Subject: Driverless harvester for white radish

We grow white radish and hire out harvesting. Pulling by hand takes more people than we can find, so we want a tracked harvester that works without a driver. We would take 30 a year and hope to pay about €40,000 each.

The rows are 350 mm apart, and the machine takes two at a time, working in from one edge of the field. Roots stand half out of the ridge, are up to 500 mm long and weigh about 5 kg. Allow for 100 kg of them held at the front end at once. Leave 30 to 60 mm of stalk. We need a hectare in a ten-hour day on one tank of fuel.

Our carrier drives alongside on the right. Its rim is 1.0 m high and runs 0.7 m outside the right track's outer edge.

The ground is wet: keep the mean ground pressure under 30 kPa. For the trailer, stay under 2,300 kg and within 5.0 m long, 3.2 m wide and 2.6 m high. It must climb a 1-in-4 ramp, travel at 1.3 m/s, and lift its front end 600 mm clear of the ground for turning.

It should hold the rows within 50 mm by satellite. A person must also be able to ride on it and drive it. Anyone beside it, or an attendant at a distance, must be able to stop it. We expect it to be assessed to ISO 18497. It works in mud, rain and air up to 40 °C.

---

**What the field asks**

A hectare at 0.7 m a pass is 14.3 km, so ten hours need 0.40 m/s without turns. The machine with its roots weighs about 2,100 kg, or 20.6 kN. At 30 a year and €40,000, no part may need a press tool or an injection mould. That leaves sawn tube, laser-cut and folded sheet, turned parts, a few sand castings and catalogue units.

**1. Pulling beside the standing crop**

A header centred between the tracks takes the rows at ±175 mm. The next rows, at ±525 mm, then lie under the tracks, which cover 310 to 760 mm each side. I set the header 595 mm to the left. Its rows lie at 420 and 770 mm, so the left track walks on pulled ground, and the next standing row is 360 mm outside it.

**2. Roots off the machine at once**

A bin with 500 kg of roots would bring the loaded machine to 2,600 kg and 29 kPa, before counting the bin itself. A cross conveyor hands the roots to the carrier instead. Roots arrive lengthwise over a ramp, and 514 mm is free between the front rail and the sponge pad, enough for a bare 500 mm root but not for its 45 mm stalk as well.

**3. Four belts in 350 mm rows**

Two pairs of V-belts grip the leaves and climb at 30°. Pulleys of 200 mm don't fit: two of them need 400 mm in each 350 mm pitch. Mine are 134 mm, with axes 164 mm apart. That leaves a 24 mm mouth, which backing rollers close to 1 mm. Nine rollers a row are fixed and nine are sprung. A spring stretched 35 mm at 8.6 N/mm pulls 300 N, and 60/90 of that, 200 N, reaches the roller.

A motor on each belt would let the two speeds drift and shear the leaves. One motor a row with two 41-tooth, module 4 gears keeps them equal: 4 × 41 = 164 mm, exactly the axis distance. It also saves two motors. The two motors lie in series and share the pressure, so rated torque gives 100 N m / 0.0655 m = 1,500 N a row. The roots' weight takes 50 kg × 9.81 × sin 30° = 245 N.

**4. Leaves up, stalk short**

Four finger cases comb the leaves upright ahead of the belts. Topping belts start 70 mm under the clamp belts and end 140 mm under them, measured between their middles, so they slide down the leaves to the crown. Disc knives of hardened tool steel cut about 45 mm above those belts' lower edges. The discs overlap by 12 mm with 0.5 mm between them.

**5. Lifting a 3.5 m arm**

The arm, about 380 kg at 1.5 m, the lifters, 110 kg at 3.3 m, and the roots, 100 kg at 3.1 m, need about 12 kN m. A 40 mm cylinder at 100 bar pushes 12.6 kN. Its shortest lever, with the arm down, is 1.53 m, which gives 19 kN m. A load-holding valve sits on the barrel, so no hose holds the arm.

If the header jams, the cylinder pulls each post forward with half its push. At the 160 bar of the other circuits that would be 10 kN. Above the cross tie it would bend the 80 × 80 × 4 post with 10 kN × 0.845 m = 8.5 kN m. On 28 cm³ this is about 300 MPa, which leaves little margin even in S355, and a post that gives way drops the arm. So the lift has its own relief valve at 100 bar, on its section of the valve block. Each post then takes 6.3 kN and about 190 MPa, and the posts are S355. The relief valve lies ahead of the load-holding valve, so it can't let the arm down. A brace and a long strut carry the pull into the frame.

**6. Tracks and drive**

Catalogue rubber tracks 450 mm wide run on five double road rollers, a top roller and a sliding idler. Cassette seals keep mud from the bearings.

Separate track motors need two matched circuits to run straight. One hydrostatic transaxle with steering clutches drives both tracks together. Each track gets 1,000 N m / 0.1003 m = 10 kN. The ramp takes about 5 kN, and soft ground perhaps 2 kN more.

The 26 kW diesel drives the transaxle through three wedge belts of 12 kW each. A turnbuckle stay tensions them and keeps their pull off the rubber mounts.

**7. Nobody on the seat**

Two antennas stand 1,000 mm apart. A 10 mm position error at the front one turns the heading by 0.6° and shifts the belt mouth, 1.14 m ahead of it, by 21 mm. An ultrasonic sensor reads the ridge. Camera, lidar and radar look ahead and astern.

Four stop buttons, a radio stop and the computer's watchdog cut the valves, speed servo and fuel. They also let the spring-applied brakes close. Seat, console and joystick serve for driving by hand.

**Making**

- Frame and arm: sawn tube and laser-cut plate, MIG welded and painted. Track ties, cross members, arm posts and arm beams are S355, the rest S235.
- Covers, tanks, cabinet and console: laser-cut, folded sheet.
- Road wheels, track idlers, V-belt pulleys and gears: sand-cast grey iron with 3° draft, turned. At 24 road wheels a machine, 720 a year pay for a pattern.
- Axles, shafts, tail studs and pivot pins: turned or ground C45. Sprockets: laser-cut C45 with hardened teeth.
- Backing rollers: turned S235. Finger-belt pulleys: turned aluminium.
- Valve driver board: two-layer FR4.
- Bought: engine, transaxle, tracks, belts, bearings, hydraulics, seat, sensors and control units.

**Cables and hoses**

- The 12 V supply, except the starter and charging leads, is fused with 60 A at the battery post.
- Cabinet cables pass sealed membranes. Antenna leads run inside the masts.
- Arm hoses rise between the posts, with slack at the pivot.

**Assembly and service**

1. Weld the frame; fit rollers and idlers.
2. Fit transaxle, engine, stay, main belts, tanks and valves.
3. Fit sprockets, tracks, deck, conveyor and ramp.
4. Fit hood, door, station, cabinet and masts.
5. Build the arm separately, hoist it between the posts and pin it.
6. Add the lifters and test every stop.

The hood lifts off over the main belts. Windows in the arm guards reach the clamp belts' take-ups, and the side flaps hinge up.

**Check against the brief**

- Two rows at 350 mm: met.
- 500 mm roots: missed. With the stalk they are 545 mm long, and 514 mm is free, so the conveyor's rails must stand further apart. How they lie over on the ramp is to be tested.
- 100 kg of roots: met for lift, 19 kN m against 12 kN m, and for carrying, 1,500 N a row against 245 N. The force that draws roots from the soil comes on top and must be measured. Grip on wet leaves is to be tested.
- Stalk 30 to 60 mm: 45 mm by geometry, to be tested on uneven crowns.
- Hectare a day: belts at 0.84 m/s move back at 0.73 m/s, which is about 5.5 h of pulling. To be tested.
- One tank: 51 L gives about 170 kWh, or 17 kW for ten hours. To be tested.
- Carrier: met. The conveyor's lowest point, its belt, is at 1,169 mm, and it reaches 890 mm outside the track, against 1,000 and 700 mm.
- Ground pressure: met, 20.6 kN / 0.88 m² = 23 kPa mean, under 30 kPa. The header hangs far ahead and to the left, so the split between the tracks and from front to rear must be weighed with it full.
- Mass: about 2,000 kg by estimate, to be weighed.
- Size: met. 4.41 m with the arm raised, 2.79 m over conveyor and stop button, 2.29 m high; the limits are 5.0, 3.2 and 2.6 m.
- Speed: met. 2,400 rpm × 38 / 28 / 22 = 148 rpm at the sprockets, or 1.55 m/s; leakage leaves about 1.5 m/s, against 1.3 m/s.
- Ramp: met for pull, 20 kN against about 7 kN; tipping is to be tested. Before that, the centre of gravity with the arm raised must be worked out, and ballast added at the tail if it needs it.
- Front-end clearance: met, about 710 mm against 600 mm.
- Rows within 50 mm, and ISO 18497: to be tested and assessed.
- Riding, and stopping from beside or afar: provided for.
- 40 °C: an estimated 5.5 kW of heat over a 0.25 kW/K cooler puts the oil at 62 °C. To be tested.
- Mud and rain: seals chosen, to be tested.
- €40,000: not costed; parts and hours must be priced before release. Stock tube, sand castings, catalogue tracks and one motor a row serve it.

Weak spots still open:

- There is no digging share, so hard soil may tear leaves. I have to ask the buyer how hard his gets; it may need a share.
- The 24 mm mouth may balk at thick bunches. Smaller tail pulleys would then have to widen it.
- Full track torque at full speed would need 30 kW, more than the engine has. The ramp at 1.3 m/s takes 7 kN × 1.3 m/s = 9 kW at the tracks.

How the four arm beams share the load of a jammed header must be worked out before release, with one row jammed too, and is to be tested.

design.py (build123d, millimetres) builds the pieces and their assembly, and ends with product, the parts list, where each made piece names the folder of its shop programs. Its other words: bodies: what moves as one, the first standing still; joins: how the copies of a body hold; joints: a tree, each at 0 in the pose drawn; loops: pins that close a linkage; couples: gears, screws, belts and cables; rolls: how it runs on the floor; springs: their two ends; cables: drawn only; order: each copy with the way it comes from, and how far; show: about six seconds of the product at work; along: threaded on before the wire is fixed; carries: the load of its use; yearly: how many are made in a year; spec: the ratings, loads, sizes and flows of such a product; drives: what moves each axis; tools: tool points with their payload. Part 1 of 7:

FILE: design.py
"""Driverless two-row white radish harvester on rubber tracks. It travels toward -y; its left side, with the arm, is +x."""

import math
from functools import cache

from build123d import *


SIDES = (-1, 1)  # right, left

# Stock
THIN, SHEET, TREAD_PLATE, BRACKET, PLATE = 1.5, 2.5, 3, 6, 10  # covers, tapped panels, floors, small brackets, loaded plates
HEAVY_TUBE, RAIL_TUBE, CROSS_TUBE, EDGE_TUBE = (80, 80, 4), (60, 80, 4), (60, 60, 4), (40, 60, 4)  # width, height, wall
LEG_TUBE, LIGHT_TUBE = (40, 40, 3), (30, 30, 2.5)
CLEAR = {3: 3.4, 4: 4.5, 5: 5.5, 6: 6.6, 8: 9, 10: 11, 12: 13.5, 16: 17.5, 20: 22}  # clearance holes, ISO 273 medium
HEXAGON = {4: (7, 2.8, 3.2), 6: (10, 4, 5.2), 8: (13, 5.3, 6.8), 10: (16, 6.4, 8.4), 12: (18, 7.5, 10.8), 16: (24, 10, 14.8), 20: (30, 12.5, 18)}  # across flats, head, nut
PITCH = {3: 0.5, 4: 0.7, 5: 0.8, 6: 1, 8: 1.25, 10: 1.5, 12: 1.75, 16: 2, 20: 2.5}
LOCK_NUT_H = {8: 9.2, 10: 11.4, 12: 14.4, 16: 19.6, 20: 24}
RIVET_NUT = {4: (6.1, 8), 5: (7.1, 9), 6: (9.1, 11), 8: (11.1, 13), 10: (13.1, 16)}  # hole, length as set
SOCKET_HEAD = {3: 5.5, 4: 7, 5: 8.5, 6: 10, 8: 13, 12: 18}
BUTTON_HEAD = {4: (7.6, 2.2), 5: (9.5, 2.75), 6: (10.5, 3.3), 8: (14, 4.4)}
B6205, B3204, B3201 = (25, 52, 15), (20, 47, 20.6), (12, 32, 15.9)  # bearings: bore, outside, width
MUD_SEAL = (25, 52, 8)  # cassette seal outside each bearing of the running gear
UCFL204, UCFL205 = (20, 113, 60, 90, 12, 11, 25.5, 33.3), (25, 124, 68, 99, 12, 14, 27, 35.8)  # bore, length, width, bolts, hole, flange, housing, height
KEY_8, LONG_KEY_8, MAIN_KEY, KEY_5 = (8, 7, 25, 4), (8, 7, 32, 4), (8, 7, 56, 4), (5, 5, 28, 3)  # DIN 6885: width, height, length, depth in the shaft
BEARING_SHOULDER = 3  # behind an outer ring
SEAT_PRESS = 0.02  # off the bore that holds an outer ring or a bush
SLIP = 0.04  # off a shaft that slides into its hub
WELD_GAP = 0.1  # round a tube that is welded into a cut hole
DRAFT = 3  # of cast wheels, degrees

# Running gear
TRACK_X, TRACK_W, TRACK_T, TREAD_H, TRACK_LINKS = 535, 450, 24, 26, 43  # rubber track 450 x 90 x 43
CORD_LINE, WINDOW, GUIDE_LUG = 10.3, (36, 58), (21, 41, 32)  # pitch line; drive window; guide lugs from, to, high
ROLLER_R, ROLLER_Y, TOP_ROLLER = 90, (-595, -310, -45, 175, 380), (275, 300)
ROLLER_Z = TREAD_H + TRACK_T + ROLLER_R
ROLLERS = [*[(y, ROLLER_Z) for y in ROLLER_Y], TOP_ROLLER]
IDLER, IDLER_R = (717, 222), 145  # the idler suits the lathe's swing
SPROCKET, SPROCKET_R, SPROCKET_TIP, SPROCKET_T, SPROCKET_TEETH = (-790, 290), 90, 112, 25, 7
SPROCKET_PILOT, SPROCKET_PCD = 60, 100
BEAM_GAP, BEAM_T, BEAM_LOW, BEAM_HIGH, BEAM_NOSE = 60, 8, 95, 195, -650
HOUSING_D, HOUSING_HALF, AXLE_COLLAR, AXLE_THREAD = 68, 80, 31, 20
ROAD_WHEEL = ((16.5, 0, 26), (6, 16), (80, ROLLER_R, -32, 25))  # hub, web, rim
IDLER_WHEEL = ((40, -26, 26), (-6, 6), (IDLER_R - 18, IDLER_R, -18, 18))
WHEEL_RIBS, WHEEL_RIB = 4, (12, 23)  # wide, top
ROLLER_COLLAR, IDLER_COLLAR = (end - MUD_SEAL[2] - B6205[2] for end in (HOUSING_HALF, IDLER_WHEEL[0][2]))
ROLLER_SEAT, IDLER_SEAT, SPACER_PLAY = HOUSING_HALF + 18, BEAM_GAP / 2 + BEAM_T - 1, 0.5  # where the axles' seats end
IDLER_SPACER_D, TAKE_UP, JACK_T, JACK_RISE, JACK_Y = 33, 50, 20, 12, IDLER[0] - 76

# Main frame
FRAME_TOP, RAIL_X, RAIL_NOSE, FRAME_TAIL = 570, 260, -700, 1500
FRAME_LOW = FRAME_TOP - CROSS_TUBE[1]
FRAME_Z, RAIL_LOW = (FRAME_TOP + FRAME_LOW) / 2, FRAME_LOW - RAIL_TUBE[1]
TIE_Y, TIE_Z, TIE_HALF = (-470, 500), 275, 580  # the tubes that carry the track beams
RIGHT_EDGE, LEFT_EDGE, STATION_NOSE, STATION_RAIL_X = -900, 860, -1236, -470
RIGHT_INNER, LEFT_INNER = RIGHT_EDGE + EDGE_TUBE[0], LEFT_EDGE - EDGE_TUBE[0]
CROSS_Y, TAIL_END = (-660, 10, 590), 300
FRAME_FRONT = CROSS_Y[0] - CROSS_TUBE[0] / 2
ENGINE_BEARER_X = (-720, -350)
MOUNT_T, MOUNT_W, MOUNT_LOW, MOUNT_BOLTS = 12, 90, 215, (50, 96)
FLOOR_TOP, FLOOR_LEG_Y, FRONT_LEAN, STATION_LEFT = 895, (-715, -1213), 8, -110
BEARER_LOW = FLOOR_TOP - TREAD_PLATE - LEG_TUBE[1]
FLOOR_LEG_H = BEARER_LOW - FRAME_TOP
FLOOR_LEG_X = (RIGHT_EDGE + LEG_TUBE[0] / 2, STATION_RAIL_X)
BEARER_Y = (FLOOR_LEG_Y[0], FLOOR_LEG_Y[1] - FLOOR_LEG_H * math.tan(math.radians(FRONT_LEAN)))
STEP_Y, STEP_OUT, STEP_DROP, STEP_RUNGS = (-750, -1060), 125, 70, ((55, -40), (105, -72))
STEP_PLATE_H, STEP_BOLT_Y = 44, (STEP_Y[0] - 30, STEP_Y[1] + 30)
DECK_Y, DECK_LEFT, DECK_EDGE, DECK_BEARER_X = (650, 1540), 120, 55, (-867, -400, 80)
DECK_LOW = FRAME_TOP + CROSS_TUBE[1]
ARM_X, PIVOT, POST_OFF, POST_TOP = 595, (925, 1995), 415, 2035
POST_HEAD, POST_HEAD_H, PIVOT_PIN_D, PIN_HEAD, PIN_BOLTS = (90, 90, 8), 170, 25, (70, 8), 48
POST_TIE_Z, BRACE_ANGLE = 1120, 30
STRUT_ANGLE = 21  # of the long strut, which holds the left post against the cylinder's pull
BRACE_RUN = PIVOT[0] - HEAVY_TUBE[1] / 2 - CROSS_Y[2]
CONVEYOR_LEG_X, CONVEYOR_LEG_TOP, CONVEYOR_SCREW_Z = (-500, LEFT_EDGE - LEG_TUBE[0] / 2), 1220, (1185, 1207)
RAM_FOOT, RAM_LUG_T, RAM_PIN_D, RAM_EYE_D = (-650, 625), 15, 20, 20.2

# Engine, transmission and tanks
CRANK, ENGINE_X, ENGINE_FOOT_Y, ENGINE_MOUNT = (-350, 770), (-770, -290), (-560, -170), (60, 40, 10)  # mount: across, high, stud
ENGINE_FOOT_T, ENGINE_SLIDE, CRANK_NOSE_D, BELT_X, PUMP_AT = 10, 50, 25, -205, (-170, 900)
ENGINE_LOW = FRAME_TOP + ENGINE_MOUNT[1]
INPUT, INPUT_X = (-891, 690), -165  # the hydrostatic unit's input shaft
B_BELT, B_PULLEY_R, B_PULLEY_W, B_HUB = (16.2, 8.25, 13), 84, 63, (50, 18)  # section XPB in its groove: top, bottom, deep
B_GROOVES, B_GROOVE_DEEP = (-19, 0, 19), 17.5  # ISO 4183 SPB, 34 degrees; each belt carries 12 kW
TORQUE_STAY, STAY_EYE, STAY_LUG_T = ((CRANK[0], 635), (CROSS_Y[0], 600)), (36, 20), 15  # it takes the belts' pull off the engine's rubber mounts
BELT_WINDOW, BELT_GUARD, BELT_GUARD_RIM = (BELT_X - 40, BELT_X + 40, 815), (-265, -992, 595, 820), 24  # window: from, to, top; guard: lid, front, bottom, top
MAIN_PULLEY = ((B_HUB[0] / 2, -B_PULLEY_W / 2, B_PULLEY_W / 2 + B_HUB[1]), (-5, 5), (B_PULLEY_R - 20, B_PULLEY_R, -B_PULLEY_W / 2, B_PULLEY_W / 2))  # hub, web, rim
AXLE_FLANGE, AXLE_TUBE_D, HALF_SHAFT_D = (130, 20), 80, 40
RADIATOR_Y, RADIATOR_TOP, RADIATOR_T = (-600, -100), 1240, 70
FUEL_TANK, FUEL_TANK_AT = (270, 560, 350), (-830, 20)  # wide, long, high; its front right corner. 51 L, all under the filler's lip
TANK_COVER, TANK_COVER_Y, TANK_COVER_Z = (20, 645, 640, 1165), (200, 565), 1135  # its edges, its screws
OIL_TANK, OIL_TANK_AT = (330, 560, 400), (215, 20)  # 60 L of oil; it stands under the conveyor, out of the roots' way
SUCTION, SUCTION_AT, BAFFLE_H, DRAIN = (32, 2, 50), (65, 690), 280, (30, 1.5)  # pipe: across, wall, reach; drain: its boss, its washer
TANK_FOOT, FILLER, FILLER_D, FILLER_L, FILLER_RISE = 34, (320, 850), 60, 170, 40
FILLER_WALL, FILTER_HOLE, OUTLET, OUTLET_HOLE = 2, 62, (18, 5), 10  # outlet: collar, bore
TRAY_X, BATTERY, BATTERY_AT, VALVE_BLOCK, VALVE_AT = (-440, 120), (175, 280, 200), (-310, 220), (150, 360, 110), (-30, 290)
COOLER_Y, COOLER_CORE, COOLER_FAN = 300, (380, -18, 45), (305, 60)  # core: square, from, to
TRAY_TOP = FRAME_TOP + TREAD_PLATE
FUSE_REACH = 30
STRAP_HALF, STRAP_W = BATTERY[0] / 2 + 3, 30  # inside; its feet are as long as it is wide
SERVO_X, TRUNNION, TRUNNION_D, LEVER_L, LINK_Y = -230, (-90, 720), 14, 60, -1110  # the servo and its parallel link to the swash plate
LINK_BUSH, LEVER_PIN = (10.05, 14, BRACKET), (5, 30)
SERVO_GUARD_X, SERVO_GUARD_LOW = (-310, -115), 660
SERVO_W, PUMP_PORTS, VALVE_SECTIONS, BATTERY_POST = 90, (45, 90), 5, (BATTERY[0] / 2 - 25, BATTERY[1] / 2 - 30, BATTERY[2] + 3)
SERVO_GUARD_Y = BEARER_Y[1] + LEG_TUBE[0] / 2

# Engine hood and screened door
HOOD_RIGHT, HOOD_TOP, HOOD_REAR, HOOD_R = -988, 1385, -40, 12
HOOD_FRONT, HOOD_TABS = FRAME_FRONT - SHEET, (-780, -580, -140)
SERVICE_PANEL, HATCH_LAP = (-650, -85, 650, 1330), 22  # over the oil filter, the injection pump, the starter and the belts
DOOR_X, DOOR_IN, DOOR_TOP, DOOR_WAIST, DOOR_LOW, DOOR_LOW_X = -1113, -990, 1925, 920, 576, -1025
DOOR_CREST_Y, DOOR_CORNERS, DOOR_RIM_T = -395, (60, 90), 2
SCREEN = ((-105, 950, 30), (-105, 1874, 45), (-353, 1874, 60), (-628, 1382, 80), (-628, 950, 30))  # the upper window
LOW_SCREEN = (-115, -615, 45, 300)  # the lower window: from, to, and how far under the waist
SCREEN_RIBS, RIB_W, MESH_T, MESH_LAP = (1665, 1445, 1390, 1225), 12, 0.8, 14
HINGE, DOOR_HINGE_Z, LATCH_Z, LATCH_X = (16, 80, 9), (1000, 1340), 1330, -1030  # hinge: barrel, length, pin
GRAB_OFF, GRAB_L, GRAB_D, GRAB_BEND, GRAB_START, GRAB_FOOT = 55, 220, 16, 24, 80, 32
DOOR_REST, DOOR_REST_Z = (-1025, -1000, -970), (530, 546, 595)  # its outer edge and its screws; its foot, its screws and its top

# Operator's station
STATION_RIGHT, CONSOLE_R = RIGHT_EDGE - SHEET, 42
CONSOLE_FOOT, CONSOLE_BROW, CONSOLE_HEEL, CONSOLE_LIP = (-1300, FLOOR_TOP), (-1187, 1425), (-1120, FLOOR_TOP), (-1028, 1388)  # its side's corners
DASH_SUNK, SIDE_CONSOLE_X = 8, -408
CONSOLE_LUG = (40, 80)  # wide, and from the front wall to its screw
CONSOLE_HATCH = (273, 693, -267, 53)  # its edges, from the loom's hole: over the plugs and the steering valve
SIDE_CONSOLE_BOLT, SIDE_CONSOLE_EYE, CONSOLE_BEAD = (-740, 1355), (-855, 1140, 14), 16
FOOTHOLD, VENT, TREAD = (-1065, -800, 692, 780), (-1225, -1100, 602, 805), (-1070, -790, 62, 45)  # tread: from, to, out, down
CATCH_AT = (-738, 845)
RAIL_D, RAIL_FOOT_X, RAIL_HIGH, RAIL_BEND, RAIL_SPLAY, RAIL_BACK = 25, (-868, -335), 205, 50, 25, 30
RAIL_WALL, MAST_WALL, DRUM_WALL = 2.5, 3, 3
RAIL_KNEE, RAIL_ROOT, RAIL_SHELF = 15, 85, (-49, -8, -70)  # the rail's legs go through the dash and a shelf under it
RAIL_BRACE_X, RAIL_BRACE_D = -570, 12
STOP_BOX, STOP_UP = (76, 76, 55), 115
JOYSTICK_X, KEY_SWITCH_X, SWITCH_X, HAND_LEVER = -758, -420, -150, (-330, -775)
SEAT_AT, SEAT_W, SEAT_EARS = (-660, -470), 440, (470, 300)
CLEANER_AT, CLEANER_D, CLEANER_Z, PRECLEANER_D, PRECLEANER_Z = (-465, -145), 190, 1640, 262, 1875
CABINET_X, CABINET_Y, CABINET_H = -235, (-470, -95), 381
MAST_X, MAST_Y, BASELINE, MAST_D, ANTENNA_TOP, ANTENNA = -50, -1105, 1000, 40, 2075, (150, 48)  # antenna: across, high
STUD = (15.875, 2.309, 18)  # 5/8-11 UNC, as on a survey pole
MAST_LUG_Z, REAR_MAST_Y = ((1160, 1290), (1480, 1700)), MAST_Y + BASELINE
MAST_TOP, MAST_FOOT = ANTENNA_TOP - ANTENNA[1] - 12, (1130, 1450)
MAST_HOLE, MAST_HOLE_Z, BEACON_WAY = 14, (1790, MAST_TOP - 45), (35, -30)  # the cables run up inside
BEACON_Z, BEACON = 1835, (145, 120, 125)  # base, lens, long
DISPLAY, DISPLAY_AT, DISPLAY_TILT = (245, 165, 32), (-35, -630, 1555), 42
CHUTE_Y, CHUTE_Z, CHUTE_WING = (729, 1080, 1300), (1384, 1730), 110

# Cross conveyor
CONVEYOR_Y, CONVEYOR_T = (CROSS_Y[1] + LEG_TUBE[1] / 2, CROSS_Y[2] - LEG_TUBE[1] / 2), 3
NOSE_ROLLER, KNEE_ROLLER, DRUM, CONVEYOR_ROLLER_D, DRUM_D = (-1625, 1197), (-1060, 1247), (930, 1234), 50, 76
CONVEYOR_BELT_W, CONVEYOR_BELT_T, CONVEYOR_SIDE, CONVEYOR_DEEP, DRUM_END = 482, 3, 50, 100, 18  # DRUM_END: off each rail
CONVEYOR_W = CONVEYOR_Y[1] - CONVEYOR_Y[0] - 2 * CONVEYOR_T
BED_TOP = KNEE_ROLLER[1] + CONVEYOR_ROLLER_D / 2
RAMP_X, RAMP_HEEL, RAMP_SILL, RAMP_LIP, RAMP_NOTCH = (ARM_X - 285, ARM_X + 285), -600, 25, 40, (90, 330)  # notch: half its width, length up the slope
CATCH_X, CATCH_TOP, CATCH_PAD_T = 200, 1560, 20  # the rear rail's upstand stops the topped roots, which leave the knives at 0.84 m/s
DRUM_HUB, DRUM_FLANGE = (-12, 15), (100, 82, 60)  # flange: square, its screws, the hole behind it
OMM, OMM_PCD = (60, 112, 31.5, 16, 38), 45  # small orbital motor: body, length, pilot, shaft, shaft's length

# Arm, in its own frame: origin on the pivot, y up the slope, z square to the belts
ARM_SLOPE, LIFT_RANGE, ROW_PITCH, NIP = 30, (-3.5, 7), 350, 82  # NIP: from a row to its pulleys' axes
BELT_XS = [s * ROW_PITCH / 2 + k * NIP for s in SIDES for k in SIDES]
MOUTH, PINCH = 24, 1  # between two belts at their pulleys, where leaves enter, slip or leave; and at the rollers, where they are gripped
CLAMP_BELT, BELT_Z, BELT_BACK, HEAD_Y, TAIL_Y = (38, 30, 14), 204, NIP - MOUTH / 2, -135, -3540
PULLEY_R, PULLEY_HALF, PULLEY_DROP = BELT_BACK - 3, 23, 32
ARM_BEAM, UPRIGHT_Y, BEAM_Y = (60, 50, 4), -280, (-225, -3470)
PLATE_LOW = BELT_Z + PULLEY_DROP
BEAM_UNDER = PLATE_LOW + PLATE
BEAM_OVER = BEAM_UNDER + ARM_BEAM[1]
CASE_HALF, CASE_TOP, BUSH, BOSS_D = 346, HEAVY_TUBE[1] / 2, (25, 32, 25, 39, 3.5), 50  # gear case
BOSS_END = POST_OFF - POST_HEAD[0] / 2 - BUSH[4] - 0.5
GEAR_MODULE, GEAR_TEETH, GEAR_BACKLASH, GEAR_Z = 4, 41, 0.3, (10, 38)
GEAR_BLANK = ((25, -26, GEAR_Z[1]), (19, 29), (65, GEAR_MODULE * (GEAR_TEETH + 2) / 2, *GEAR_Z))  # hub, web, rim
SHAFT_D, SHAFT_TOP, SHAFT_LOW = 25, 286, (6, -26)
OMR = (92, 150, 82.5, 106.4, 54)  # orbital motor: body, length, pilot, bolts, shaft's length
DRIVE_PULLEY = ((25, -45, 14), (-6, 6), (47, PULLEY_R, -PULLEY_HALF, PULLEY_HALF))  # hub, web, rim
TAIL_PULLEY = ((32, -8, 21), (2, 14), (48, PULLEY_R, -PULLEY_HALF, PULLEY_HALF))
OMM_SHOULDER, TOPPER_FACE = (20, 4), PULLEY_DROP + 2 * PLATE  # across, and off the motor's face; that face over the belt's middle
KNIFE_PULLEY = ((33, -12, TOPPER_FACE - OMM_SHOULDER[1]), (-6, 6), (48, PULLEY_R, -PULLEY_HALF, PULLEY_HALF))
KNIFE_SEAT, KNIFE_EYE, KNIFE_WASHER_Z = PULLEY_HALF + 1, 30, TOPPER_FACE - OMM[4] - 0.5  # the cut lies 45 over the belts' lower edges, on which the root's shoulder bears
TAIL_BEARING_Z, STUD_COLLAR, STUD_THREAD, STUD_REACH, TAIL_SLIDER = -4.6, 28, 16, 48, (36, 15)  # slider: square, thick
LONG_TAKE_UP, SHORT_TAKE_UP = (60, 10), (20, 30)  # how far a stud goes to tighten its belt, and to slacken it
DISCHARGE_Y, DISCHARGE_Z, SPONGE = 100, 134, 10  # short sponge-backed belts carry the cut leaves over the gear case
BACKING_Y, BACKING_R, BACKING_SPACER = (-436, *range(-1250, -2530, -320), *range(-2530, -3300, -250)), 32, 18  # closest together where the roots are pulled
BACKING_SPACER_L = PULLEY_DROP - B3201[2] / 2
BACKING_OFF = NIP - PINCH / 2 - CLAMP_BELT[2] - BACKING_R
BEAM_BOSS = (18, 22)  # across, tapped so deep; welded through both walls of a beam
SWING_L, SWING_TAIL, SWING_T, SWING_PIN, SWING_RANGE = 90, 60, 8, 16, 35  # tension arms
SWING_COLLAR, SPRING_EYE, SPRING_TAB, BACKING_FLANGE, SPACER_BORE = 34, 6, (13, 8.5), BACKING_R + 7, 12.5
SPRING, SPRING_FREE, SPRING_L, SPRING_Z = (28, 4, 22), 128, 163, PLATE_LOW + 4.5  # outside, wire, coils: 8.6 N/mm; a roller presses with 200 N, and with 315 N on a bunch of 30
TOPPER_AT, TOPPER_TILT, TOPPER_SPAN, HANGER_Y, TOPPER_LAP = (-650, 62), 10, 420, -215, (-180, -100)
KNIFE_D, KNIFE_T, KNIFE_PCD, KNIFE_BEVEL, KNIFE_LAND, KNIFE_SHIM = 176, 2.5, 50, 8, 0.1, 3
RAM_EYE, SADDLE, RAM = (-2520, 100), (2 * abs(BELT_XS[1]) + ARM_BEAM[0], 160), (40, 25, 575, 50)  # cylinder: bore, rod, closed, tube
LOCK_VALVE = (40, 36, 60)  # flanged on the barrel, so that no hose holds the arm
GUARD_SIDE, GUARD_EAVE, GUARD_RIDGE, GUARD_LOW_Z, GUARD_SEAM = 358, 262, 328, 150, 240
GUARD_INNER, GUARD_TOP = ROW_PITCH / 2 + 25, BEAM_OVER + THIN
GUARD_YS, GUARD_KNEE, GUARD_HINGE_Y = (-45, -2200, -3625), -3375, (-110, -750, -1400, -2020)
FLAP_DEEP, FLAP_STEP_Y, REAR_COVER, HOSE_SLOT_Y = -40, (-1130, -1330), (60, 185, -255, 230), -3240
LEAF_NOTCH = (315, -170)  # half its width, its sill
GUARD_BRACE_Y, GUARD_BRACE = (-2960, -3230), (30, 260, 172)  # wide, its top, its screw

# Leaf lifters, each in its own frame: origin on the cross shaft, y up the case
PORTAL_Y, PORTAL_Z, PORTAL_X, PORTAL_TUBE = -3030, 490, 295, (50, 50, 3)
LIFTER_AT, LIFTER_LEAN, LIFTER_SPAN, BOOM_DIP = (-2378, 955), 16, 580, 8
SPINES = ((-326, -1), (-85, 1), (85, -1), (326, 1))  # the face toward the row, and the way to the cover
PORTAL_HALF = SPINES[3][0] + BRACKET
CASE_W, CASE_Z, CASE_DEEP, CASE_BEVEL, CASE_CORNER, FINGER_GAP = 160, (-680, 130), 48, 15, 28, 26
FINGER_TEETH, DRIVE_TEETH, HTD_PITCH, HTD_GROOVE, HTD_CORD = 40, 36, 8, (5.2, 3.5), 0.68  # toothed belts 8M; groove: across, deep; the cords' height over a pulley
FINGER_R, DRIVE_R = (round(teeth * HTD_PITCH / math.tau - HTD_CORD, 2) for teeth in (FINGER_TEETH, DRIVE_TEETH))
FINGER_BELT, FINGER_U, FINGERS, FINGER_PITCH, FINGER_REACH = (18, 8), 13, 8, 74, 170
TINE_RAIL, FINGER_TAKE_UP = (60, 45, 22, -165), 12  # off the pulleys' axes, length of its ramps, width of its rim, top of its window
BOOM_L, LEAF_GUIDE = 510, (95, -605, -510)  # guide: reach, from, to
CASE_STUD, CASE_STUD_Z, LIFTER_SHAFT_D, STAY_Z, FINGER_FLANGE = (18, 20), (-110, -445), 20, -500, 4  # stud: across, tapped so deep
LIFTER_BELT, LIFTER_PULLEY_W, LIFTER_PULLEY_HUB, LIFTER_CENTRES, LIFTER_DIP = (21, 3), 28, (30, 12), 396, 22
SHAFT_PULLEY_HUB, SHAFT_PIN_D = (40, 12), 6  # hub: across, long; a spring pin crosses it
SHAFT_PIN_AT = (SHAFT_PULLEY_HUB[0] / 2, 0, -(LIFTER_PULLEY_W + SHAFT_PULLEY_HUB[1]) / 2)
MOTOR_PLATE_BOLTS, MOTOR_SLIDE = ((-5, -62), (42, -62)), 16  # the motor slides along its belt
STAY_TOP = (PORTAL_Y, GUARD_TOP + 35)

# Cabinet, sensors and cable ways
LOOM_HOLE, CABLE_HOLE, LOOM_AT, LOOM_Z, HEAT_MAT_T = 70, 24, (-172, -420), 1200, 10
FLOOR_WAYS, MAST_WAY, DISPLAY_WAY, ANTENNA_WAY = ((-380, -1170), (-858, -1160)), (-1150, 1070), (-150, -740), (-135, 1410)
STEERING_PORTS = [(FLOOR_WAYS[1][0] + i * 17, FLOOR_WAYS[1][1] + k * 17) for k in SIDES for i in SIDES]
BOARD, BOARD_AT, BOARD_HOLES, STANDOFF_H = (140, 100, 1.6), (-235, 1565), (130, 90), 8
BOARD_PLUGS = {"supply": (-50, -32), "valves": (0, -32), "steering": (34, -32), "beacon": (52, -32), "CAN": (45, 32)}
SEAL_W, SEAL_T, LID_GAP = 10, 6, 4  # the foam strip is squeezed into the gap between rim and lid
UNIT_FLANGE, SOCKET_PITCH, SOCKET_H = 3.5, 16, 8
UNITS = {  # wide, high, deep, sockets
    "Navigation computer": (150, 110, 45, 7), "Satellite receiver": (85, 80, 35, 4), "Fuse box": (120, 70, 45, 7), "Safety relay": (136, 70, 50, 8), "Sensor distributor": (160, 40, 26, 9),
    "Radio stop receiver": (110, 50, 35, 4), "Height sensor": (60, 50, 40, 1),
}
UNITS_AT = {"Navigation computer": (-254, 1695), "Satellite receiver": (-401, 1695), "Fuse box": (-386, 1590), "Safety relay": (-250, 1455)}  # on the cabinet's back wall
LOOM_PITCH, LOOM = 13, {  # the cables through the cabinet's floor: diameter, lane, row. Rows 0 and 1 go on to the console, 2 to the engine, 3 and 4 to the tray
    "dash stop": (5, -1, 0), "beacon": (5, 0, 0), "antenna": (5, 1, 0), "servo": (6, -2, 1), "console": (8, -1, 1), "steering": (6, 0, 1), "key": (5, 1, 1), "screen": (6, 2, 1),
    "fuel solenoid": (6, -2, 2), "starter": (8, -1, 2), "brake": (6, 2, 2), "plus": (7, -2, 3), "minus": (7, -1, 3), "valves": (10, 1, 3), "fan": (7, -1, 4), "tray": (8, 0, 4), "stops": (6, 1, 4),
}
SENSOR_X, SENSOR_PLATE = -380, (120, 655)  # plate: wide, down to
HEIGHT_SENSOR_Y, CONVEYOR_STOP_X, POST_STOP_Z = -3300, -800, 1250
SENSORS = {"Stereo camera": (110, 30, 28, 828), "Lidar": (90, 60, 60, 768), "Radar": (100, 60, 22, 695)}  # wide, high, deep, height above the ground

X, Y, Z = Vector(1, 0, 0), Vector(0, 1, 0), Vector(0, 0, 1)


def sin(degrees):
    return math.sin(math.radians(degrees))


def cos(degrees):
    return math.cos(math.radians(degrees))


def tan(degrees):
    return math.tan(math.radians(degrees))


def at(x, y, z, way=Z, up=None):
    """A place whose z axis points along way, and whose y axis toward up."""
    up = up or (Y if abs(way.Z) > 0.9 else Z)
    return Plane((x, y, z), x_dir=up.cross(way), z_dir=way).location


def axis_of(place):
    return Plane(place).z_dir


def key_at(shaft_d, key, z):
    """The floor of a key's seat, on the +x side of its shaft."""
    return at(shaft_d / 2 - key[3], 0, z, X, Y)


# Frames and axes that several pieces share
TRACKS = [at(s * TRACK_X, 0, 0, X) for s in SIDES]
TRACK_WHEELS = [(*SPROCKET, SPROCKET_R), (*ROLLERS[0], ROLLER_R), (*ROLLERS[-2], ROLLER_R), (*IDLER, IDLER_R), (*TOP_ROLLER, ROLLER_R)]
ROLLER_AXES = [at(s * TRACK_X, y, z, X) for s in SIDES for y, z in ROLLERS]
IDLER_AXES = [at(s * TRACK_X, *IDLER, X) for s in SIDES]
FLIP = Rot(0, 180, 0)
POST_X = [ARM_X + s * POST_OFF for s in SIDES]
PIVOT_PINS = [at(x + s * POST_HEAD[0] / 2, *PIVOT, X * s) for s, x in zip(SIDES, POST_X)]


def both_ends(axes, z):
    """Places at z on each side of those axes' middles, facing outward."""
    return [place * turn * Pos(0, 0, z) for place in axes for turn in (FLIP, Pos())]


def ring_of(count, pcd, z=0, start=0):
    return [Rot(0, 0, start + k * 360 / count) * Pos(pcd / 2, 0, z) for k in range(count)]
ENGINE = at(0, *CRANK, X)
MAIN_BELT_SPAN = math.dist(CRANK, INPUT)
MAIN_PULLEYS = [at(BELT_X, *CRANK, -X, Y), at(BELT_X, *INPUT, -X, -Y)]
BRAKE_VALVE = at(-115, -780, 520, -X)
FILLER_NECK = at(FUEL_TANK_AT[0], *FILLER, Vector(-cos(FILLER_RISE), 0, sin(FILLER_RISE)))
FUEL_OUTLET = at(FUEL_TANK_AT[0] + FUEL_TANK[0], FUEL_TANK_AT[1] + 120, FRAME_TOP + 40, X)
FUEL_VENT = Pos(FUEL_TANK_AT[0] + FUEL_TANK[0] - 60, FUEL_TANK_AT[1] + FUEL_TANK[1] / 2, FRAME_TOP + FUEL_TANK[2])
SUCTION_PIPE = at(OIL_TANK_AT[0], *SUCTION_AT, -X)
OIL_DRAIN = at(OIL_TANK_AT[0] + OIL_TANK[0], OIL_TANK_AT[1] + OIL_TANK[1] - 35, FRAME_TOP + 25, X)
COOLER = Pos((LEFT_EDGE + LEFT_INNER) / 2, COOLER_Y, FRAME_TOP) * Rot(0, 0, 90)
COOLER_PORTS = [at(s * (COOLER_CORE[0] / 2 - 20), COOLER_CORE[2] + 12, z, Y) for s, z in zip(SIDES, (73, 355))]
LEVER_AXES = [at(x, LINK_Y, TRUNNION[1], -Y) for x in (SERVO_X, TRUNNION[0])]
HANDS = ("right", "left")
OIL_FILTER = Pos(OIL_TANK_AT[0] + OIL_TANK[0] / 2, OIL_TANK_AT[1] + OIL_TANK[1] - 110, FRAME_TOP + OIL_TANK[2] + PLATE)


def tank_ends(tank, corner):
    return [Pos(corner[0] + tank[0] / 2, corner[1] + k * tank[1], FRAME_TOP) * Rot(0, 0, 180 * k) for k in (0, 1)]


def tank_screws(tank, corner):
    return [end * Pos(s * (tank[0] / 2 - 35), -TANK_FOOT / 2 - 3, SHEET) for end in tank_ends(tank, corner) for s in SIDES]


def cover_screws(cover):
    u0, u1, v0, v1 = cover
    return [Pos(u, v, THIN) for u in (u0 + 10, u1 - 10) for v in (v0 + 30, (v0 + v1) / 2, v1 - 30)]


def slope(a, b):
    return math.degrees(math.atan2(b[1] - a[1], b[0] - a[0]))


def between(a, b, share_of_way):
    return tuple(u + (v - u) * share_of_way for u, v in zip(a, b))


DOOR_LEAN = math.degrees(math.atan2(DOOR_LOW_X - DOOR_X, DOOR_WAIST - DOOR_LOW))
LOWER_DOOR = Plane((DOOR_X, 0, DOOR_WAIST), x_dir=Y, z_dir=(cos(DOOR_LEAN), 0, sin(DOOR_LEAN)))
DOOR_SLOPE = slope((HOOD_FRONT, HOOD_TOP), (DOOR_CREST_Y, DOOR_TOP))
GRAB = at((DOOR_X + DOOR_IN) / 2, HOOD_FRONT, HOOD_TOP, Vector(0, -sin(DOOR_SLOPE), cos(DOOR_SLOPE)), Vector(0, cos(DOOR_SLOPE), sin(DOOR_SLOPE))) * Pos(0, GRAB_START, 0)
DOOR_HINGES = [Pos(DOOR_X + HINGE[0] / 2, HOOD_REAR + HINGE[0] / 2, z) for z in DOOR_HINGE_Z]  # at the outer corner, so that the door clears the conveyor
CONSOLE_LUGS = [Pos(x, CONSOLE_FOOT[0] + CONSOLE_LUG[1] + 4.5, FLOOR_TOP) for x in (-690, -240)]
DASH_TILT = slope(CONSOLE_BROW, CONSOLE_LIP)
DASH = Pos(0, *CONSOLE_LIP) * Rot(DASH_TILT, 0, 0) * Pos(0, 0, -DASH_SUNK)
HAND_RAIL = DASH * Pos(RAIL_FOOT_X[0], -RAIL_BACK, 0)
RAIL_FEET = [DASH * Pos(x, -RAIL_BACK, 0) for x in RAIL_FOOT_X]
NOSE_PANEL = Pos(0, FLOOR_LEG_Y[1], FRAME_TOP) * Rot(FRONT_LEAN, 0, 0) * at(0, -LEG_TUBE[1] / 2, 0, -Y)
DISPLAY_BACK = at(*DISPLAY_AT, Vector(-cos(DISPLAY_TILT), 0, sin(DISPLAY_TILT)))
MASTS = [(MAST_X, MAST_Y), (MAST_X, REAR_MAST_Y)]
MAST_LUGS = [Pos(*mast, z) for mast, heights in zip(MASTS, MAST_LUG_Z) for z in heights]
BEACON_SEAT = at(MAST_X, MAST_Y - MAST_D / 2, BEACON_Z, -Y)
CONVEYOR_AXES = [at(x, CONVEYOR_Y[0] + CONVEYOR_T, z, Y) for x, z in (NOSE_ROLLER, KNEE_ROLLER, DRUM)]
DRUM_MOTOR = at(DRUM[0], CONVEYOR_Y[1] + CONVEYOR_T, DRUM[1], -Y, -Z)
OMM_PORTS, OMM_PLUG = [at(0, OMM[0] / 2 + 9, z, Y) for z in (-98, -66)], Rot(0, 0, -30) * at(0, OMM[0] / 2 + 9, -30, Y)
RAMP_BOLTS = [at(x, CONVEYOR_Y[0] - SHEET, BED_TOP + 12, -Y) for x in (RAMP_X[0] + 40, sum(RAMP_X) / 2, RAMP_X[1] - 40)]
DRUM_BEARING = at(DRUM[0], CONVEYOR_Y[0], DRUM[1], -Y)


def motor_screws(face, t):
    """Three screws through a plate of thickness t into the face of a small orbital motor."""
    return [face * p for p in ring_of(3, OMM_PCD, t, -90)]


def flange_screws(place, unit):
    return [place * Pos(0, s * unit[3] / 2, unit[5]) for s in SIDES]


def motor_key(face):
    return face * key_at(OMM[3], KEY_5, OMM[4] - KEY_5[2] / 2 - 2)
BACK_LEAN = 90 - slope(CONSOLE_HEEL, CONSOLE_LIP)
BACK_FOOT, BACK_TOP = Vector(LOOM_AT[0], CONSOLE_HEEL[0] - 2, FLOOR_TOP + SHEET), (DASH * Pos(LOOM_AT[0], -3, 0)).position
CONSOLE_WAY = at(*(BACK_FOOT + (BACK_TOP - BACK_FOOT) * ((LOOM_Z - BACK_FOOT.Z) / (BACK_TOP.Z - BACK_FOOT.Z))), (BACK_TOP - BACK_FOOT).normalized().cross(X))
ARM = Pos(ARM_X, *PIVOT) * Rot(ARM_SLOPE, 0, 0)
on_arm = lambda places: [ARM * place for place in places]
HEADS = on_arm(Pos(x, HEAD_Y, 0) for x in BELT_XS)
TAILS = on_arm(Pos(x, TAIL_Y, BELT_Z) for x in BELT_XS)
TOPPERS = on_arm(Pos(x, *TOPPER_AT) * Rot(-TOPPER_TILT, 0, 0) for x in BELT_XS)
TOPPER_TAILS = [place * Pos(0, -TOPPER_SPAN, 0) for place in TOPPERS]
DISCHARGE_TAILS = on_arm(Pos(x, DISCHARGE_Y, DISCHARGE_Z) * Rot(180, 0, 0) for x in BELT_XS)
ALL_TAILS = [*TAILS, *TOPPER_TAILS, *DISCHARGE_TAILS]
TOPPER_MOTORS = [place * Pos(0, 0, TOPPER_FACE) * FLIP for place in TOPPERS]
CLAMP_MOTORS = [HEADS[k] * Pos(0, 0, -CASE_TOP - PLATE) * Rot(0, 0, turn) for k, turn in ((0, 180), (3, 0))]
OMR_PORTS, OMR_PLUG = [at(-OMR[0] / 2 - 8, 0, z, -X) for z in (-45, -90)], at(-OMR[0] / 2 - 8, 0, -130, -X)
HEAD_BEARINGS = [place * Pos(0, 0, z) for place in HEADS for z in (CASE_TOP + PLATE, BEAM_UNDER)]
KNIFE_SEATS = [place * Pos(0, 0, KNIFE_SEAT) for place in TOPPERS]
KNIFE_RISE = (0, KNIFE_SHIM, 0, KNIFE_SHIM)
FIXED_ROLLERS = on_arm(Pos(s * (ROW_PITCH / 2 - NIP + BACKING_OFF), y, PLATE_LOW) for s in SIDES for y in BACKING_Y)
SWINGS = [(s, Pos(s * (ROW_PITCH / 2 + NIP), y - SWING_L, PLATE_LOW)) for s in SIDES for y in BACKING_Y]
SPRUNG_ROLLERS = on_arm(pivot * Pos(-s * BACKING_OFF, SWING_L, 0) for s, pivot in SWINGS)
BACKING = FIXED_ROLLERS + SPRUNG_ROLLERS
BACKING_BEARING_Z = -PULLEY_DROP - B3201[2] / 2
SPRING_STARTS = on_arm(pivot * at(s * SWING_TAIL, 12, SPRING_Z - PLATE_LOW, Y, X) for s, pivot in SWINGS)
SADDLE_BOLTS = on_arm(Pos(x, RAM_EYE[0] + s * 62, 0) for x in BELT_XS[1:3] for s in SIDES)
PORTAL_BOLTS = on_arm(Pos(x, PORTAL_Y + s * 48, 0) for x in BELT_XS for s in SIDES)
RAM_HEAD = (ARM * Pos(0, *RAM_EYE)).position
RAM_WAY = RAM_HEAD - Vector(ARM_X, *RAM_FOOT)
RAM_AXIS = at(ARM_X, *RAM_FOOT, RAM_WAY.normalized())
RAM_PORTS, RAM_PLUG = [at(0, RAM[0] / 2 + 16 + up, z, Y) for up, z in ((LOCK_VALVE[1], 95), (0, RAM[2] - 100))], at(RAM[0] / 2 + 16, 0, 75, X)
LIFTER = Pos(ARM_X, *LIFTER_AT) * Rot(-LIFTER_LEAN, 0, 0)
CASES = [LIFTER * at(x + way * BRACKET, 0, 0, X * way) for x, way in SPINES]
CASE_FEET = [case * Pos(0, -LIFTER_SPAN, 0) for case in CASES]
SHAFT_BEARINGS = [case * Pos(0, 0, -BRACKET - PLATE) * FLIP * Rot(0, 0, 90) for case in CASES]
BOOM_ROOTS = [(ARM * Pos(x - way * LIGHT_TUBE[0] / 2, PORTAL_Y - PORTAL_TUBE[1] / 2, PORTAL_Z)).position for x, way in SPINES]
BOOM_WAY = Vector(0, -cos(BOOM_DIP), -sin(BOOM_DIP))
BOOMS = [at(*root, BOOM_WAY) for root in BOOM_ROOTS]
LIFTER_BELT_WAY = Vector(0, cos(LIFTER_DIP), -sin(LIFTER_DIP)) * LIFTER_CENTRES
LIFTER_OVERHANG = OMM_SHOULDER[1] + LIFTER_PULLEY_HUB[1] + LIFTER_PULLEY_W / 2
LIFTER_MOTOR = at(*(LIFTER.position + LIFTER_BELT_WAY + X * LIFTER_OVERHANG), -X, -Plane(ARM).y_dir)
LIFTER_PULLEYS = [LIFTER_MOTOR * Pos(0, 0, LIFTER_OVERHANG), LIFTER * at(0, 0, 0, X)]
STAY_FOOT = (ARM.inverse() * LIFTER * Pos(0, 0, STAY_Z)).position
STAY_FACES = (SPINES[0][0], SPINES[1][0] - BRACKET, SPINES[2][0] + BRACKET, SPINES[3][0])
PORTAL_FEET = on_arm(Pos(s * (ROW_PITCH / 2 + NIP), PORTAL_Y, GUARD_TOP) * Rot(0, 0, 90 - 90 * s) for s in SIDES)
GUARD_HINGES = on_arm(at(s * (GUARD_SIDE + HINGE[0] / 2), y, GUARD_SEAM - 1, Y * s, X * s) for s in SIDES for y in GUARD_HINGE_Y)
HEAD_AXES = [place * Rot(0, 0, turn) for place, turn in zip(HEADS, (90, 90, -90, -90))]  # each set screw faces the nearer side
HEAD_PULLEYS = [place * Pos(0, 0, z) for place in HEAD_AXES for z in (BELT_Z, DISCHARGE_Z)]
PULLEY_SET_SCREW = Rot(0, 0, -20) * at(0, SHAFT_D / 2 + 12, -35, Y)
CABINET_UNITS = {name: at(STATION_LEFT - SHEET, *middle, -X) for name, middle in UNITS_AT.items()}
BOARD_PLACE = at(STATION_LEFT - SHEET - STANDOFF_H, *BOARD_AT, -X)
BOARD_POSTS = [BOARD_PLACE * Pos(i * BOARD_HOLES[0] / 2, k * BOARD_HOLES[1] / 2, 0) for i in SIDES for k in SIDES]
DISTRIBUTORS = [Pos(-560, -1200, FLOOR_TOP), Pos(-300, 470, TRAY_TOP), ARM * Pos(0, -235, -CASE_TOP - PLATE) * FLIP]  # in the console, on the tray, on the arm
SENSOR_BOLT_Z = BEARER_LOW + LEG_TUBE[1] / 2
SENSOR_PLATES = [at(SENSOR_X, SERVO_GUARD_Y + TREAD_PLATE, 0, -Y), at(0, FRAME_TAIL - CROSS_TUBE[0] - TREAD_PLATE, FRAME_LOW + 20 - SENSOR_BOLT_Z, Y)]  # ahead and astern
SENSOR_SEATS = {name: [plate * Pos(0, size[3], TREAD_PLATE) for plate in SENSOR_PLATES] for name, size in SENSORS.items()}
HEIGHT_SENSOR = at(*(ARM * Pos(GUARD_SIDE, HEIGHT_SENSOR_Y, BELT_Z)).position, X)
STOP_RECEIVER = Pos(-300, 535, TRAY_TOP)
STOP_PLATES = [  # on the hand rail; and, at the conveyor's discharge, on the left post and on the header
    HAND_RAIL * at(0, -RAIL_D / 2, STOP_UP, -Y), at(CONVEYOR_STOP_X, CONVEYOR_Y[1], KNEE_ROLLER[1] + 3, Y, -X),
    at(POST_X[1] + HEAVY_TUBE[0] / 2, PIVOT[0] + 15, POST_STOP_Z, X), ARM * at(PORTAL_HALF, PORTAL_Y, PORTAL_Z, X),
]


def unit_screws(name, place):
    return [place * Pos(s * (UNITS[name][0] / 2 + 7), 0, UNIT_FLANGE) for s in SIDES]


def socket(name, k):
    """The mouth of a unit's k-th socket, in the unit's own coordinates."""
    _, _, deep, count = UNITS[name]
    return Pos((k - (count - 1) / 2) * SOCKET_PITCH, 0, deep + SOCKET_H)


# Screws: standard, thread, length. Those without a lock nut are set with medium thread locker, which no join names
SCREWS = {
    "Track jack screw": ("ISO4017", 12, 70),
    "Sprocket screw": ("ISO4017", 12, 40),
    "Deck screw": ("ISO7380", 8, 16),
    "Step screw": ("ISO4017", 12, 70),
    "Transaxle screw": ("ISO4017", 12, 35),
    "Main pulley set screw": ("ISO4026", 8, 12),
    "Torque stay screw": ("ISO4017", 12, 35),
    "Belt guard screw": ("ISO7380", 6, 16),
    "Belt lid screw": ("ISO7380", 5, 12),
    "Pump screw": ("ISO4762", 8, 25),
    "Radiator screw": ("ISO4017", 8, 20),
    "Fuel tank screw": ("ISO4017", 8, 16),
    "Tank cover screw": ("ISO4017", 8, 16),
    "Oil tank screw": ("ISO4017", 8, 16),
    "Drain plug": ("ISO4017", 12, 20),
    "Cooler screw": ("ISO4017", 8, 20),
    "Filter screw": ("ISO4762", 6, 16),
    "Tray screw": ("ISO4017", 8, 16),
    "Battery strap screw": ("ISO4017", 6, 8),
    "Valve block screw": ("ISO4017", 6, 25),
    "Servo guard screw": ("ISO4017", 6, 16),
    "Servo screw": ("ISO7380", 6, 12),
    "Hood screw": ("ISO4017", 6, 16),
    "Service panel screw": ("ISO4017", 6, 16),
    "Latch screw": ("ISO7380", 4, 10),
    "Door guide screw": ("ISO4017", 8, 16),
    "Floor screw": ("ISO7380", 6, 16),
    "Step panel screw": ("ISO7380", 6, 16),
    "Vent screw": ("ISO7380", 5, 10),
    "Door catch screw": ("ISO4762", 5, 30),
    "Nose panel screw": ("ISO7380", 6, 12),
    "Console screw": ("ISO4017", 6, 16),
    "Hatch screw": ("ISO7380", 5, 12),
    "Console lug screw": ("ISO4017", 8, 12),
    "Side console screw": ("ISO7380", 6, 16),
    "Cleat screw": ("ISO7380", 6, 16),
    "Steering valve screw": ("ISO7380", 6, 12),
    "Stop box screw": ("ISO4762", 4, 10),
    "Joystick screw": ("ISO7380", 5, 16),
    "Switch screw": ("ISO7380", 5, 16),
    "Hand lever screw": ("ISO7380", 5, 16),
    "Seat screw": ("ISO4017", 6, 16),
    "Air cleaner screw": ("ISO4017", 6, 16),
    "Precleaner screw": ("ISO4762", 6, 20),
    "Mast screw": ("ISO4017", 6, 20),
    "Beacon screw": ("ISO4762", 5, 12),
    "Display bracket screw": ("ISO4017", 6, 16),
    "Display screw": ("ISO4762", 4, 10),
    "Chute screw": ("ISO4017", 6, 12),
    "Conveyor screw": ("ISO4762", 6, 16),
    "Conveyor roller screw": ("ISO7380", 8, 16),
    "Drum bearing screw": ("ISO4017", 10, 30),
    "Conveyor motor screw": ("ISO4762", 6, 12),
    "Drum flange screw": ("ISO4762", 6, 16),
    "Root ramp screw": ("ISO7380", 6, 16),
    "Ramp foot screw": ("ISO7380", 6, 16),
    "Pivot pin screw": ("ISO4017", 8, 16),
    "Backing screw": ("ISO4762", 12, 35),
    "Tail jack screw": ("ISO4017", 12, 100),
    "Head bearing screw": ("ISO4017", 10, 25),
    "Drive pulley set screw": ("ISO4026", 8, 12),
    "Gear set screw": ("ISO4026", 8, 12),
    "Motor plate screw": ("ISO4017", 8, 25),
    "Clamp motor screw": ("ISO4017", 12, 25),
    "Topper motor screw": ("ISO4762", 6, 20),
    "Knife pulley screw": ("ISO4762", 6, 12),
    "Knife screw": ("ISO4017", 6, 16),
    "Saddle screw": ("ISO4017", 10, 30),
    "Flap screw": ("ISO7380", 6, 10),
    "Guard screw": ("ISO7380", 6, 16),
    "Guard side screw": ("ISO7380", 6, 16),
    "Rear cover screw": ("ISO7380", 6, 10),
    "Portal screw": ("ISO4017", 10, 25),
    "Boom screw": ("ISO4762", 8, 20),
    "Stay screw": ("ISO4017", 8, 20),
    "Lifter bearing screw": ("ISO4017", 10, 25),
    "Finger pulley set screw": ("ISO4026", 8, 10),
    "Finger idler screw": ("ISO4762", 12, 45),
    "Lifter cover screw": ("ISO4017", 8, 16),
    "Lifter motor screw": ("ISO4762", 6, 16),
    "Motor slide screw": ("ISO4017", 10, 25),
    "Lifter pulley set screw": ("ISO4026", 6, 10),
    "Cabinet screw": ("ISO4017", 6, 16),
    "Cabinet lid screw": ("ISO7380", 4, 10),
    "Unit screw": ("ISO4762", 4, 6),
    "Board screw": ("ISO4762", 3, 6),
    "Distributor screw": ("ISO4762", 4, 10),
    "Stop receiver screw": ("ISO4762", 4, 12),
    "Height sensor screw": ("ISO4762", 4, 12),
    "Sensor plate screw": ("ISO4017", 6, 16),
    "Sensor screw": ("ISO4762", 4, 10),
}

# Where each copy stands
PLACES = {
    "Main rail": [at(s * RAIL_X, RAIL_NOSE, FRAME_LOW - RAIL_TUBE[1] / 2, Y) for s in SIDES],
    "Frame leg": [Pos(s * RAIL_X, y, TIE_Z + HEAVY_TUBE[1] / 2) for s in SIDES for y in TIE_Y],
    "Track tie": [at(0, y, TIE_Z, X) for y in TIE_Y],
    "Track beam plate": [place * Pos(0, 0, z) for place in TRACKS for z in (-BEAM_GAP / 2 - BEAM_T, BEAM_GAP / 2)],
    "Roller housing": ROLLER_AXES,
    "Jack lug": [at(s * TRACK_X + k * (BEAM_GAP / 2 + BEAM_T), JACK_Y, IDLER[1], Y, X * k) for s in SIDES for k in SIDES],
    "Cross member": [at(RIGHT_INNER, y, FRAME_Z, X) for y in CROSS_Y],
    "Post beam": [at(RIGHT_INNER, PIVOT[0], FRAME_Z, X, Y)],
    "Tail member": [at(RIGHT_INNER, FRAME_TAIL - CROSS_TUBE[0] / 2, FRAME_Z, X)],
    "Right edge rail": [at((RIGHT_EDGE + RIGHT_INNER) / 2, STATION_NOSE, FRAME_Z, Y)],
    "Left edge rail": [at((LEFT_EDGE + LEFT_INNER) / 2, FRAME_FRONT, FRAME_Z, Y)],
    "Station rail": [at(STATION_RAIL_X, STATION_NOSE, FRAME_Z, Y)],
    "Nose member": [at(RIGHT_INNER, FLOOR_LEG_Y[1], FRAME_Z, X)],
    "Engine bearer": [at(x, CROSS_Y[0] + CROSS_TUBE[0] / 2, FRAME_Z, Y) for x in ENGINE_BEARER_X],
    "Axle mount": [at(s * RAIL_X, RAIL_NOSE, SPROCKET[1], -Y) for s in SIDES],
    "Axle strut": [at(s * RAIL_X, RAIL_NOSE, SPROCKET[1] - 5, Y) for s in SIDES],  # takes the track's pull
    "Door post": [Pos(RIGHT_EDGE + LEG_TUBE[0] / 2, HOOD_REAR + HINGE[0] + LEG_TUBE[1] / 2, FRAME_TOP)],
    "Door outrigger": [at(RIGHT_EDGE, HOOD_REAR + HINGE[0] + LIGHT_TUBE[0] / 2, z - HINGE[1] / 4, -X) for z in DOOR_HINGE_Z],
    "Door rest arm": [at(RIGHT_EDGE, HOOD_FRONT - 1 + LIGHT_TUBE[0] / 2, DOOR_REST_Z[1], -X)],
    "Rear floor leg": [Pos(x, FLOOR_LEG_Y[0], FRAME_TOP) for x in FLOOR_LEG_X],
    "Front floor leg": [Pos(x, FLOOR_LEG_Y[1], FRAME_TOP) * Rot(FRONT_LEAN, 0, 0) for x in FLOOR_LEG_X],
    "Floor bearer": [at(RIGHT_EDGE, y, BEARER_LOW + LEG_TUBE[1] / 2, X) for y in BEARER_Y],
    "Step plate": [at(RIGHT_EDGE - PLATE, 0, FRAME_Z, X)],
    "Step cheek": [at(RIGHT_EDGE, y, FRAME_Z, Y) for y in (STEP_Y[0], STEP_Y[1] - BRACKET)],
    "Step rung": [at(RIGHT_EDGE - out, STEP_Y[1], FRAME_Z + up, Y) for out, up in STEP_RUNGS],
    "Step screw": [at(RIGHT_EDGE - PLATE, y, FRAME_Z + 6, -X) for y in STEP_BOLT_Y],
    "Step nut": [at(RIGHT_INNER, y, FRAME_Z + 6, X) for y in STEP_BOLT_Y],
    "Tie-down eye": [at(RIGHT_EDGE + 15, FLOOR_LEG_Y[1] + 5, FRAME_LOW, X)],
    "Deck bearer": [at(x, FRAME_TAIL, FRAME_TOP + CROSS_TUBE[1] / 2, -Y) for x in DECK_BEARER_X[1:]],
    "Deck sill": [at(DECK_BEARER_X[0], FRAME_TAIL, FRAME_TOP + CROSS_TUBE[1] / 2, -Y)],
    "Arm post": [Pos(x, PIVOT[0], FRAME_TOP) for x in POST_X],
    "Post head": [at(x, PIVOT[0], POST_TOP - POST_HEAD_H) * Rot(0, 0, turn) for x, turn in zip(POST_X, (180, 0))],
    "Post tie": [at(POST_X[0] + HEAVY_TUBE[0] / 2, PIVOT[0], POST_TIE_Z, X)],
    "Post brace": [Pos(POST_X[0], CROSS_Y[2], FRAME_TOP) * Rot(-BRACE_ANGLE, 0, 0)],

    "Post strut": [at(LEFT_EDGE + LEG_TUBE[0] / 2, PIVOT[0] - CROSS_TUBE[0] / 2, POST_TIE_Z, Vector(0, -cos(STRUT_ANGLE), -sin(STRUT_ANGLE)))],
    "Conveyor leg": [Pos(x, y, FRAME_TOP) * Rot(0, 0, 180 * k) for x in CONVEYOR_LEG_X for k, y in enumerate(CROSS_Y[1:])],
    "Cylinder foot lug": [at(ARM_X - RAM_LUG_T / 2, *RAM_FOOT, X)],
    "Torque stay lug": [at(ENGINE_X[1], *TORQUE_STAY[1], X)],
    "Roller axle": ROLLER_AXES,
    "Roller bearing inner ring": both_ends(ROLLER_AXES, ROLLER_COLLAR),
    "Roller bearing outer ring": both_ends(ROLLER_AXES, ROLLER_COLLAR),
    "Roller seal sleeve": both_ends(ROLLER_AXES, ROLLER_COLLAR + B6205[2]),
    "Roller seal case": both_ends(ROLLER_AXES, ROLLER_COLLAR + B6205[2]),
    "Road wheel": both_ends(ROLLER_AXES, HOUSING_HALF),
    "Road wheel nut": both_ends(ROLLER_AXES, HOUSING_HALF + ROAD_WHEEL[0][2]),
    "Idler wheel": IDLER_AXES,
    "Idler axle": IDLER_AXES,
    "Idler bearing inner ring": both_ends(IDLER_AXES, IDLER_COLLAR),
    "Idler bearing outer ring": both_ends(IDLER_AXES, IDLER_COLLAR),
    "Idler seal sleeve": both_ends(IDLER_AXES, IDLER_COLLAR + B6205[2]),
    "Idler seal case": both_ends(IDLER_AXES, IDLER_COLLAR + B6205[2]),
    "Idler spacer": both_ends(IDLER_AXES, IDLER_WHEEL[0][2]),
    "Take-up block": both_ends(IDLER_AXES, BEAM_GAP / 2 + BEAM_T),
    "Idler nut": both_ends(IDLER_AXES, BEAM_GAP / 2 + BEAM_T + JACK_T),
    "Track jack screw": [at(s * TRACK_X + k * (BEAM_GAP / 2 + BEAM_T + JACK_RISE), IDLER[0] - TAKE_UP / 2 - 70, IDLER[1], -Y, X) for s in SIDES for k in SIDES],
    "Sprocket": [at(s * TRACK_X - SPROCKET_T / 2, *SPROCKET, X) * Rot(0, 0, 180) for s in SIDES],
    "Sprocket screw": [at(s * TRACK_X, *SPROCKET, X) * p * (Pos() if s > 0 else FLIP) * Pos(0, 0, SPROCKET_T / 2) for s in SIDES for p in ring_of(6, SPROCKET_PCD)],
    "Track": TRACKS,
    "Deck": [Pos(RIGHT_EDGE, DECK_Y[0], DECK_LOW + TREAD_PLATE)],
    "Deck screw": [Pos(x, y, DECK_LOW + TREAD_PLATE) for x in DECK_BEARER_X for y in (DECK_Y[0] + 50, FRAME_TAIL - 50)],
    "Transaxle case": [Pos(0, *SPROCKET)],
    "Transaxle half shaft": [at(s * TRACK_X, *SPROCKET, X) * (Pos() if s > 0 else FLIP) for s in SIDES],
    "Transaxle input shaft": [at(INPUT_X, *INPUT, -X)],
    "Transaxle trunnion": [LEVER_AXES[1]],
    "Transaxle screw": [at(s * RAIL_X + i * MOUNT_BOLTS[0] / 2, RAIL_NOSE, SPROCKET[1] + k * MOUNT_BOLTS[1] / 2, Y) for s in SIDES for i in SIDES for k in SIDES],
    "Engine mount": [Pos(x, y, FRAME_TOP) for x in ENGINE_BEARER_X for y in ENGINE_FOOT_Y],
    "Engine block": [Pos(0, *CRANK)],
    "Engine crankshaft": [ENGINE],
    "Engine nut": [Pos(x, y, ENGINE_LOW + ENGINE_FOOT_T) for x in ENGINE_BEARER_X for y in ENGINE_FOOT_Y],
    "Main pulley": MAIN_PULLEYS,
    "Main pulley key": [p * key_at(CRANK_NOSE_D, MAIN_KEY, 8) for p in MAIN_PULLEYS],
    "Main pulley set screw": [p * at(0, CRANK_NOSE_D / 2 + 12, B_PULLEY_W / 2 + B_HUB[1] / 2, Y) for p in MAIN_PULLEYS],
    "Main belt": [at(BELT_X + x, *CRANK, X, Vector(0, CRANK[0] - INPUT[0], CRANK[1] - INPUT[1]).normalized()) for x in B_GROOVES],
    "Torque stay": [at(ENGINE_X[1], *TORQUE_STAY[0], X) * Rot(0, 0, slope(*TORQUE_STAY) - 90)],
    "Torque stay screw": [at(ENGINE_X[1] + STAY_EYE[1], *eye, X) for eye in TORQUE_STAY],
    "Belt guard": [Pos()],
    "Belt guard lid": [Pos()],
    "Belt guard screw": [at(INPUT_X - THIN, INPUT[0] + i * 55, INPUT[1] + k * 70, -X) for i in SIDES for k in SIDES],
    "Belt lid screw": [at(BELT_GUARD[0] - THIN, y, z + s * (BELT_GUARD_RIM / 2 + 2), -X) for y in (BELT_GUARD[1] + 30, HOOD_FRONT - 70) for s, z in zip(SIDES, BELT_GUARD[2:])],
    "Gear pump": [at(ENGINE_X[1], *PUMP_AT, X)],
    "Pump screw": [at(ENGINE_X[1] + 12, PUMP_AT[0], PUMP_AT[1] + s * 53, X) for s in SIDES],
    "Radiator": [Pos(RIGHT_EDGE, 0, FRAME_TOP)],
    "Radiator screw": [Pos((RIGHT_EDGE + RIGHT_INNER) / 2, y, FRAME_TOP + 4) for y in (RADIATOR_Y[0] - 20, RADIATOR_Y[1] + 20)],
    "Fuel tank right wall": [Pos(*FUEL_TANK_AT, FRAME_TOP)],
    "Fuel tank left wall": [Pos(*FUEL_TANK_AT, FRAME_TOP)],
    "Fuel tank end": tank_ends(FUEL_TANK, FUEL_TANK_AT),
    "Tank cover post": [Pos(FUEL_TANK_AT[0] + LIGHT_TUBE[0] / 2, y, FRAME_TOP + FUEL_TANK[2]) for y in TANK_COVER_Y],
    "Tank cover": [at(FUEL_TANK_AT[0] - THIN, 0, 0, X)],
    "Tank cover screw": [at(FUEL_TANK_AT[0] - THIN, y, TANK_COVER_Z, -X) for y in TANK_COVER_Y],
    "Filler neck": [FILLER_NECK],
    "Filler cap": [FILLER_NECK * Pos(0, 0, FILLER_L)],
    "Fuel outlet": [FUEL_OUTLET, FUEL_VENT],
    "Tank breather": [FUEL_VENT * Pos(0, 0, 8)],
    "Fuel tank screw": tank_screws(FUEL_TANK, FUEL_TANK_AT),
    "Oil tank right wall": [Pos(*OIL_TANK_AT, FRAME_TOP)],
    "Oil tank left wall": [Pos(*OIL_TANK_AT, FRAME_TOP)],
    "Oil tank end": tank_ends(OIL_TANK, OIL_TANK_AT),
    "Oil tank baffle": [at(OIL_TANK_AT[0] + OIL_TANK[0] / 2, OIL_TANK_AT[1] + OIL_TANK[1] / 2, FRAME_TOP + 2 * SHEET, -Y)],
    "Suction pipe": [SUCTION_PIPE],
    "Drain boss": [OIL_DRAIN],
    "Drain washer": [OIL_DRAIN * Pos(0, 0, PLATE)],
    "Drain plug": [OIL_DRAIN * Pos(0, 0, PLATE + DRAIN[1])],
    "Oil tank screw": tank_screws(OIL_TANK, OIL_TANK_AT),
    "Filter ring": [OIL_FILTER * Pos(0, 0, -PLATE)],
    "Oil cooler": [COOLER],
    "Cooler screw": [COOLER * Pos(s * (COOLER_CORE[0] / 2 + 28), 0, 4) for s in SIDES],
    "Return filter": [OIL_FILTER],
    "Filter screw": [OIL_FILTER * Pos(0, s * 45, 8) for s in SIDES],
    "Equipment tray": [Pos(0, 0, FRAME_TOP)],
